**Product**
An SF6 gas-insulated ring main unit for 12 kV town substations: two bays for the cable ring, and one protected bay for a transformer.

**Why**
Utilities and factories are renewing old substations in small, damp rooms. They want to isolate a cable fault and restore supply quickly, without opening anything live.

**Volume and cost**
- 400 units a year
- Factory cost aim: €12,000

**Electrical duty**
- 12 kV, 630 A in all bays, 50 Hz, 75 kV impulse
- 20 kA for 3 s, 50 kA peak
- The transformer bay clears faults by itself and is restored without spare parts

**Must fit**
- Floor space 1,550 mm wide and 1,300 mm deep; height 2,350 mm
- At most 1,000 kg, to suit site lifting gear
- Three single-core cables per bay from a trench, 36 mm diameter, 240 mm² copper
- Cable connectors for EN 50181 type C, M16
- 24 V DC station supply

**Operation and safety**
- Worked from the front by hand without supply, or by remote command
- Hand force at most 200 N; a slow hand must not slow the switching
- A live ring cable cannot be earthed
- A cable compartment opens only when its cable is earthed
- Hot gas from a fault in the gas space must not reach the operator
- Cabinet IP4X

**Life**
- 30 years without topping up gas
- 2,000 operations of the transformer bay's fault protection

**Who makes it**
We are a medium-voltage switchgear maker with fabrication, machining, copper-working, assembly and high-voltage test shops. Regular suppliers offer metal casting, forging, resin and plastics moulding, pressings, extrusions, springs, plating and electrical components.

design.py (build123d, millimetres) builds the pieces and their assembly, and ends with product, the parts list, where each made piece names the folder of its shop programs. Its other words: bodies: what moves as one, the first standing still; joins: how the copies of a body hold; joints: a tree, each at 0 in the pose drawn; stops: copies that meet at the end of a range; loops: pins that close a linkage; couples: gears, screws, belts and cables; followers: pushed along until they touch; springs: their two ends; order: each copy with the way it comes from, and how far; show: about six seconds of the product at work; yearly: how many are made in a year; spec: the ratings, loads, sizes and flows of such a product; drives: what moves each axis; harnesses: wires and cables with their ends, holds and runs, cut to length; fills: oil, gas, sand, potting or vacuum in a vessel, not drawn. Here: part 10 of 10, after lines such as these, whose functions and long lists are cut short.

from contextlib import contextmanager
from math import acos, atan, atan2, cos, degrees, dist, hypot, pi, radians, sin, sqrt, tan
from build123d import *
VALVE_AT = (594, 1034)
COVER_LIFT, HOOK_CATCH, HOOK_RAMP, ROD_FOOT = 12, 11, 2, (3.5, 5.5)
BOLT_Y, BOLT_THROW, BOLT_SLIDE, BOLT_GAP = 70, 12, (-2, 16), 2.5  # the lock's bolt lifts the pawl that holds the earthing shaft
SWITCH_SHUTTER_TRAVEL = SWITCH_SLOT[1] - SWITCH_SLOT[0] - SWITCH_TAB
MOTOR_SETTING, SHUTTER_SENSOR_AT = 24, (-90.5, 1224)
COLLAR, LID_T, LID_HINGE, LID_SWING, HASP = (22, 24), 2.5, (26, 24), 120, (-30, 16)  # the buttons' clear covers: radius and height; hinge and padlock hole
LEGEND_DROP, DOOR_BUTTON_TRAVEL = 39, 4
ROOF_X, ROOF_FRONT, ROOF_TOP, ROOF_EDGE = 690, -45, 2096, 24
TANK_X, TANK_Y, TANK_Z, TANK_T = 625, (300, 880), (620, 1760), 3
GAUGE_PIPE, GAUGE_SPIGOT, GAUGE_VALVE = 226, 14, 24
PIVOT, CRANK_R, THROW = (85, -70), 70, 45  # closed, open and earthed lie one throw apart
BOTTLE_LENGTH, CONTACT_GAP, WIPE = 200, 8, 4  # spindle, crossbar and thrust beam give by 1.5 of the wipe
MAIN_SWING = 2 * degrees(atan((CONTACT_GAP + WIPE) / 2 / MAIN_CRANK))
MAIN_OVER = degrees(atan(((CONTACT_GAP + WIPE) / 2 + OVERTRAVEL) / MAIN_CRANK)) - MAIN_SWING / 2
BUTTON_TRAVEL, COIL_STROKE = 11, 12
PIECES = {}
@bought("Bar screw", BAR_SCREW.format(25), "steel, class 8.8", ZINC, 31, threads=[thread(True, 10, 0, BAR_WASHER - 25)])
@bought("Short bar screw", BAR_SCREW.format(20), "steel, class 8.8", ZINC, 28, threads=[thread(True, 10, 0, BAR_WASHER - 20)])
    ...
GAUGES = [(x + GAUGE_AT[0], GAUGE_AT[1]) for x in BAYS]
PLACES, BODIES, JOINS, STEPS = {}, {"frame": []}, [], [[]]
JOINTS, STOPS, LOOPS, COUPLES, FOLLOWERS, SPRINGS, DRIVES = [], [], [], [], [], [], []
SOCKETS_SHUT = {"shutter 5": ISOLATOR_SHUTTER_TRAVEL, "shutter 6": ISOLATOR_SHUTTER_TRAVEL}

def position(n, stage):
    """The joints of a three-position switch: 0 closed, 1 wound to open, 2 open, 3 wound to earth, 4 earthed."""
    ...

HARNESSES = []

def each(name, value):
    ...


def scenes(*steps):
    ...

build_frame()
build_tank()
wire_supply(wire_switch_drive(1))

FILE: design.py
# Supplies: the ring and the branch, 12 kV 630 A, through the nine cable ends; control, 24 V DC 10 A from the inlet in the floor, with the first bay's harness to each box's breaker.
# Bay harnesses: the motors (24 V 4 A) of the switches and both coils of the breaker (8 A, pulses) from their box's two relays, the charging motor from its
# own switch and that of the On button; auxiliary switches, shutter sensors, voltage indicators, battery units, earthing locks, counter, bushing screens and current transformers (1 A).
# Box harnesses: relay coils, and on the doors lamps, buttons, selector, meter, protection relay and the bonding lead.
# Earth: each box's terminals, with the leads of its door and panel, and the skins of its bay's three cable connectors go to that bay's bolt on the
# main earth bar; the earthing switches have copper bars to the tank's pad and that a strap to it, and the cable covers hang on bare hooks.
product = {
    "name": "SF6 ring main unit",
    "yearly": 400,
    "pieces": {name: PIECES[name] for name in PLACES},
    "bodies": BODIES,
    "joins": JOINS,
    "joints": JOINTS,
    "stops": STOPS,
    "loops": LOOPS,
    "couples": COUPLES,
    "followers": FOLLOWERS,
    "springs": SPRINGS,
    "drives": DRIVES,
    "order": STEPS[0],
    "harnesses": HARNESSES,
    "show": scenes(
        (0.3, {"shutter 1": MOTOR_SETTING, "shutter 3": MOTOR_SETTING}),
        (1.0, {**position(0, 1), **position(1, 1), **position(2, 0), **each("open button", DOOR_BUTTON_TRAVEL), "trip coil": COIL_STROKE, "breaker": 0}),
        (0.3, {**position(0, 2), **position(1, 2), "breaker": MAIN_SWING}),
        (0.2, {"earthing bolt 1": BOLT_THROW, "earthing bolt 2": BOLT_THROW}),
        (1.0, {**position(0, 3), **position(1, 3), **position(2, 1), **each("open button", 0), "trip coil": 0,
               "shutter 1": SWITCH_SHUTTER_TRAVEL, "shutter 3": SWITCH_SHUTTER_TRAVEL}),
        (0.3, {**position(0, 4), **position(1, 4), **position(2, 2)}),
        (0.8, {**position(2, 3), **each("lock", 90), "earthing bolt 1": 0, "earthing bolt 2": 0, "on lid": LID_SWING}),
        (0.3, {**position(2, 4), **SOCKETS_SHUT}),
        (0.2, {"on button": BUTTON_TRAVEL}),
        (0.3, {"camshaft": 70, "breaker": -MAIN_OVER}),
        (0.2, {"camshaft": 180, "on button": 0}),
        (1.8, {"camshaft": 360, "breaker": 0, "on lid": 0, **each("cover", COVER_LIFT), **each("door", 90)})),
    "fills": [{"in": "Tank front-1", "of": "SF6 gas", "litres": 745}],
    # All that is live at 12 kV lies in the tight tank or under an earthed skin. The one IP number is the cabinet's, whose holes and slots keep out a finger
    "spec": {"volts": 12000, "amps": 630, "hz": 50, "ka": 20, "bil_kv": 75, "watts_lost": 300, "cooling": "natural", "ip": "IP2X", "grams": 896000,
             "size": [1390, 1160, ROOF_TOP],
             "loads": [{"in": "Tank front-1", "bar": 0.4}, {"joint": "earthing 1 socket", "newton_metres": 90}],
             "work": [{"drive": drive, "by": "spring", "out": out, "travel": travel}
                      for drive, out, travel in (("switch 1", "blades 1 L1", THROW), ("earthing 1", "blades 1 L1", THROW), ("breaker", "stem L1", CONTACT_GAP))],
             "flows": [{"of": "SF6 gas", "bar": 0.4, "in": [14 - TANK_X, *VALVE_AT], "out": [GAUGES[0][0], TANK_Y[0] - GAUGE_PIPE + 15, GAUGES[0][1]], "bore": 6}],
             "mates": [["Bushing-1", "cone C"], ["Cable connector-1", "elbow C"], ["DIN rail-1", "DIN rail"], ["Control breaker-1", "DIN foot"],
                       ["Switch door-1", "22 mm hole"], ["Push button-1", "22 mm device"], ["Switch door-1", "cutout 72"], ["Meter-1", "meter 72"]]},
}
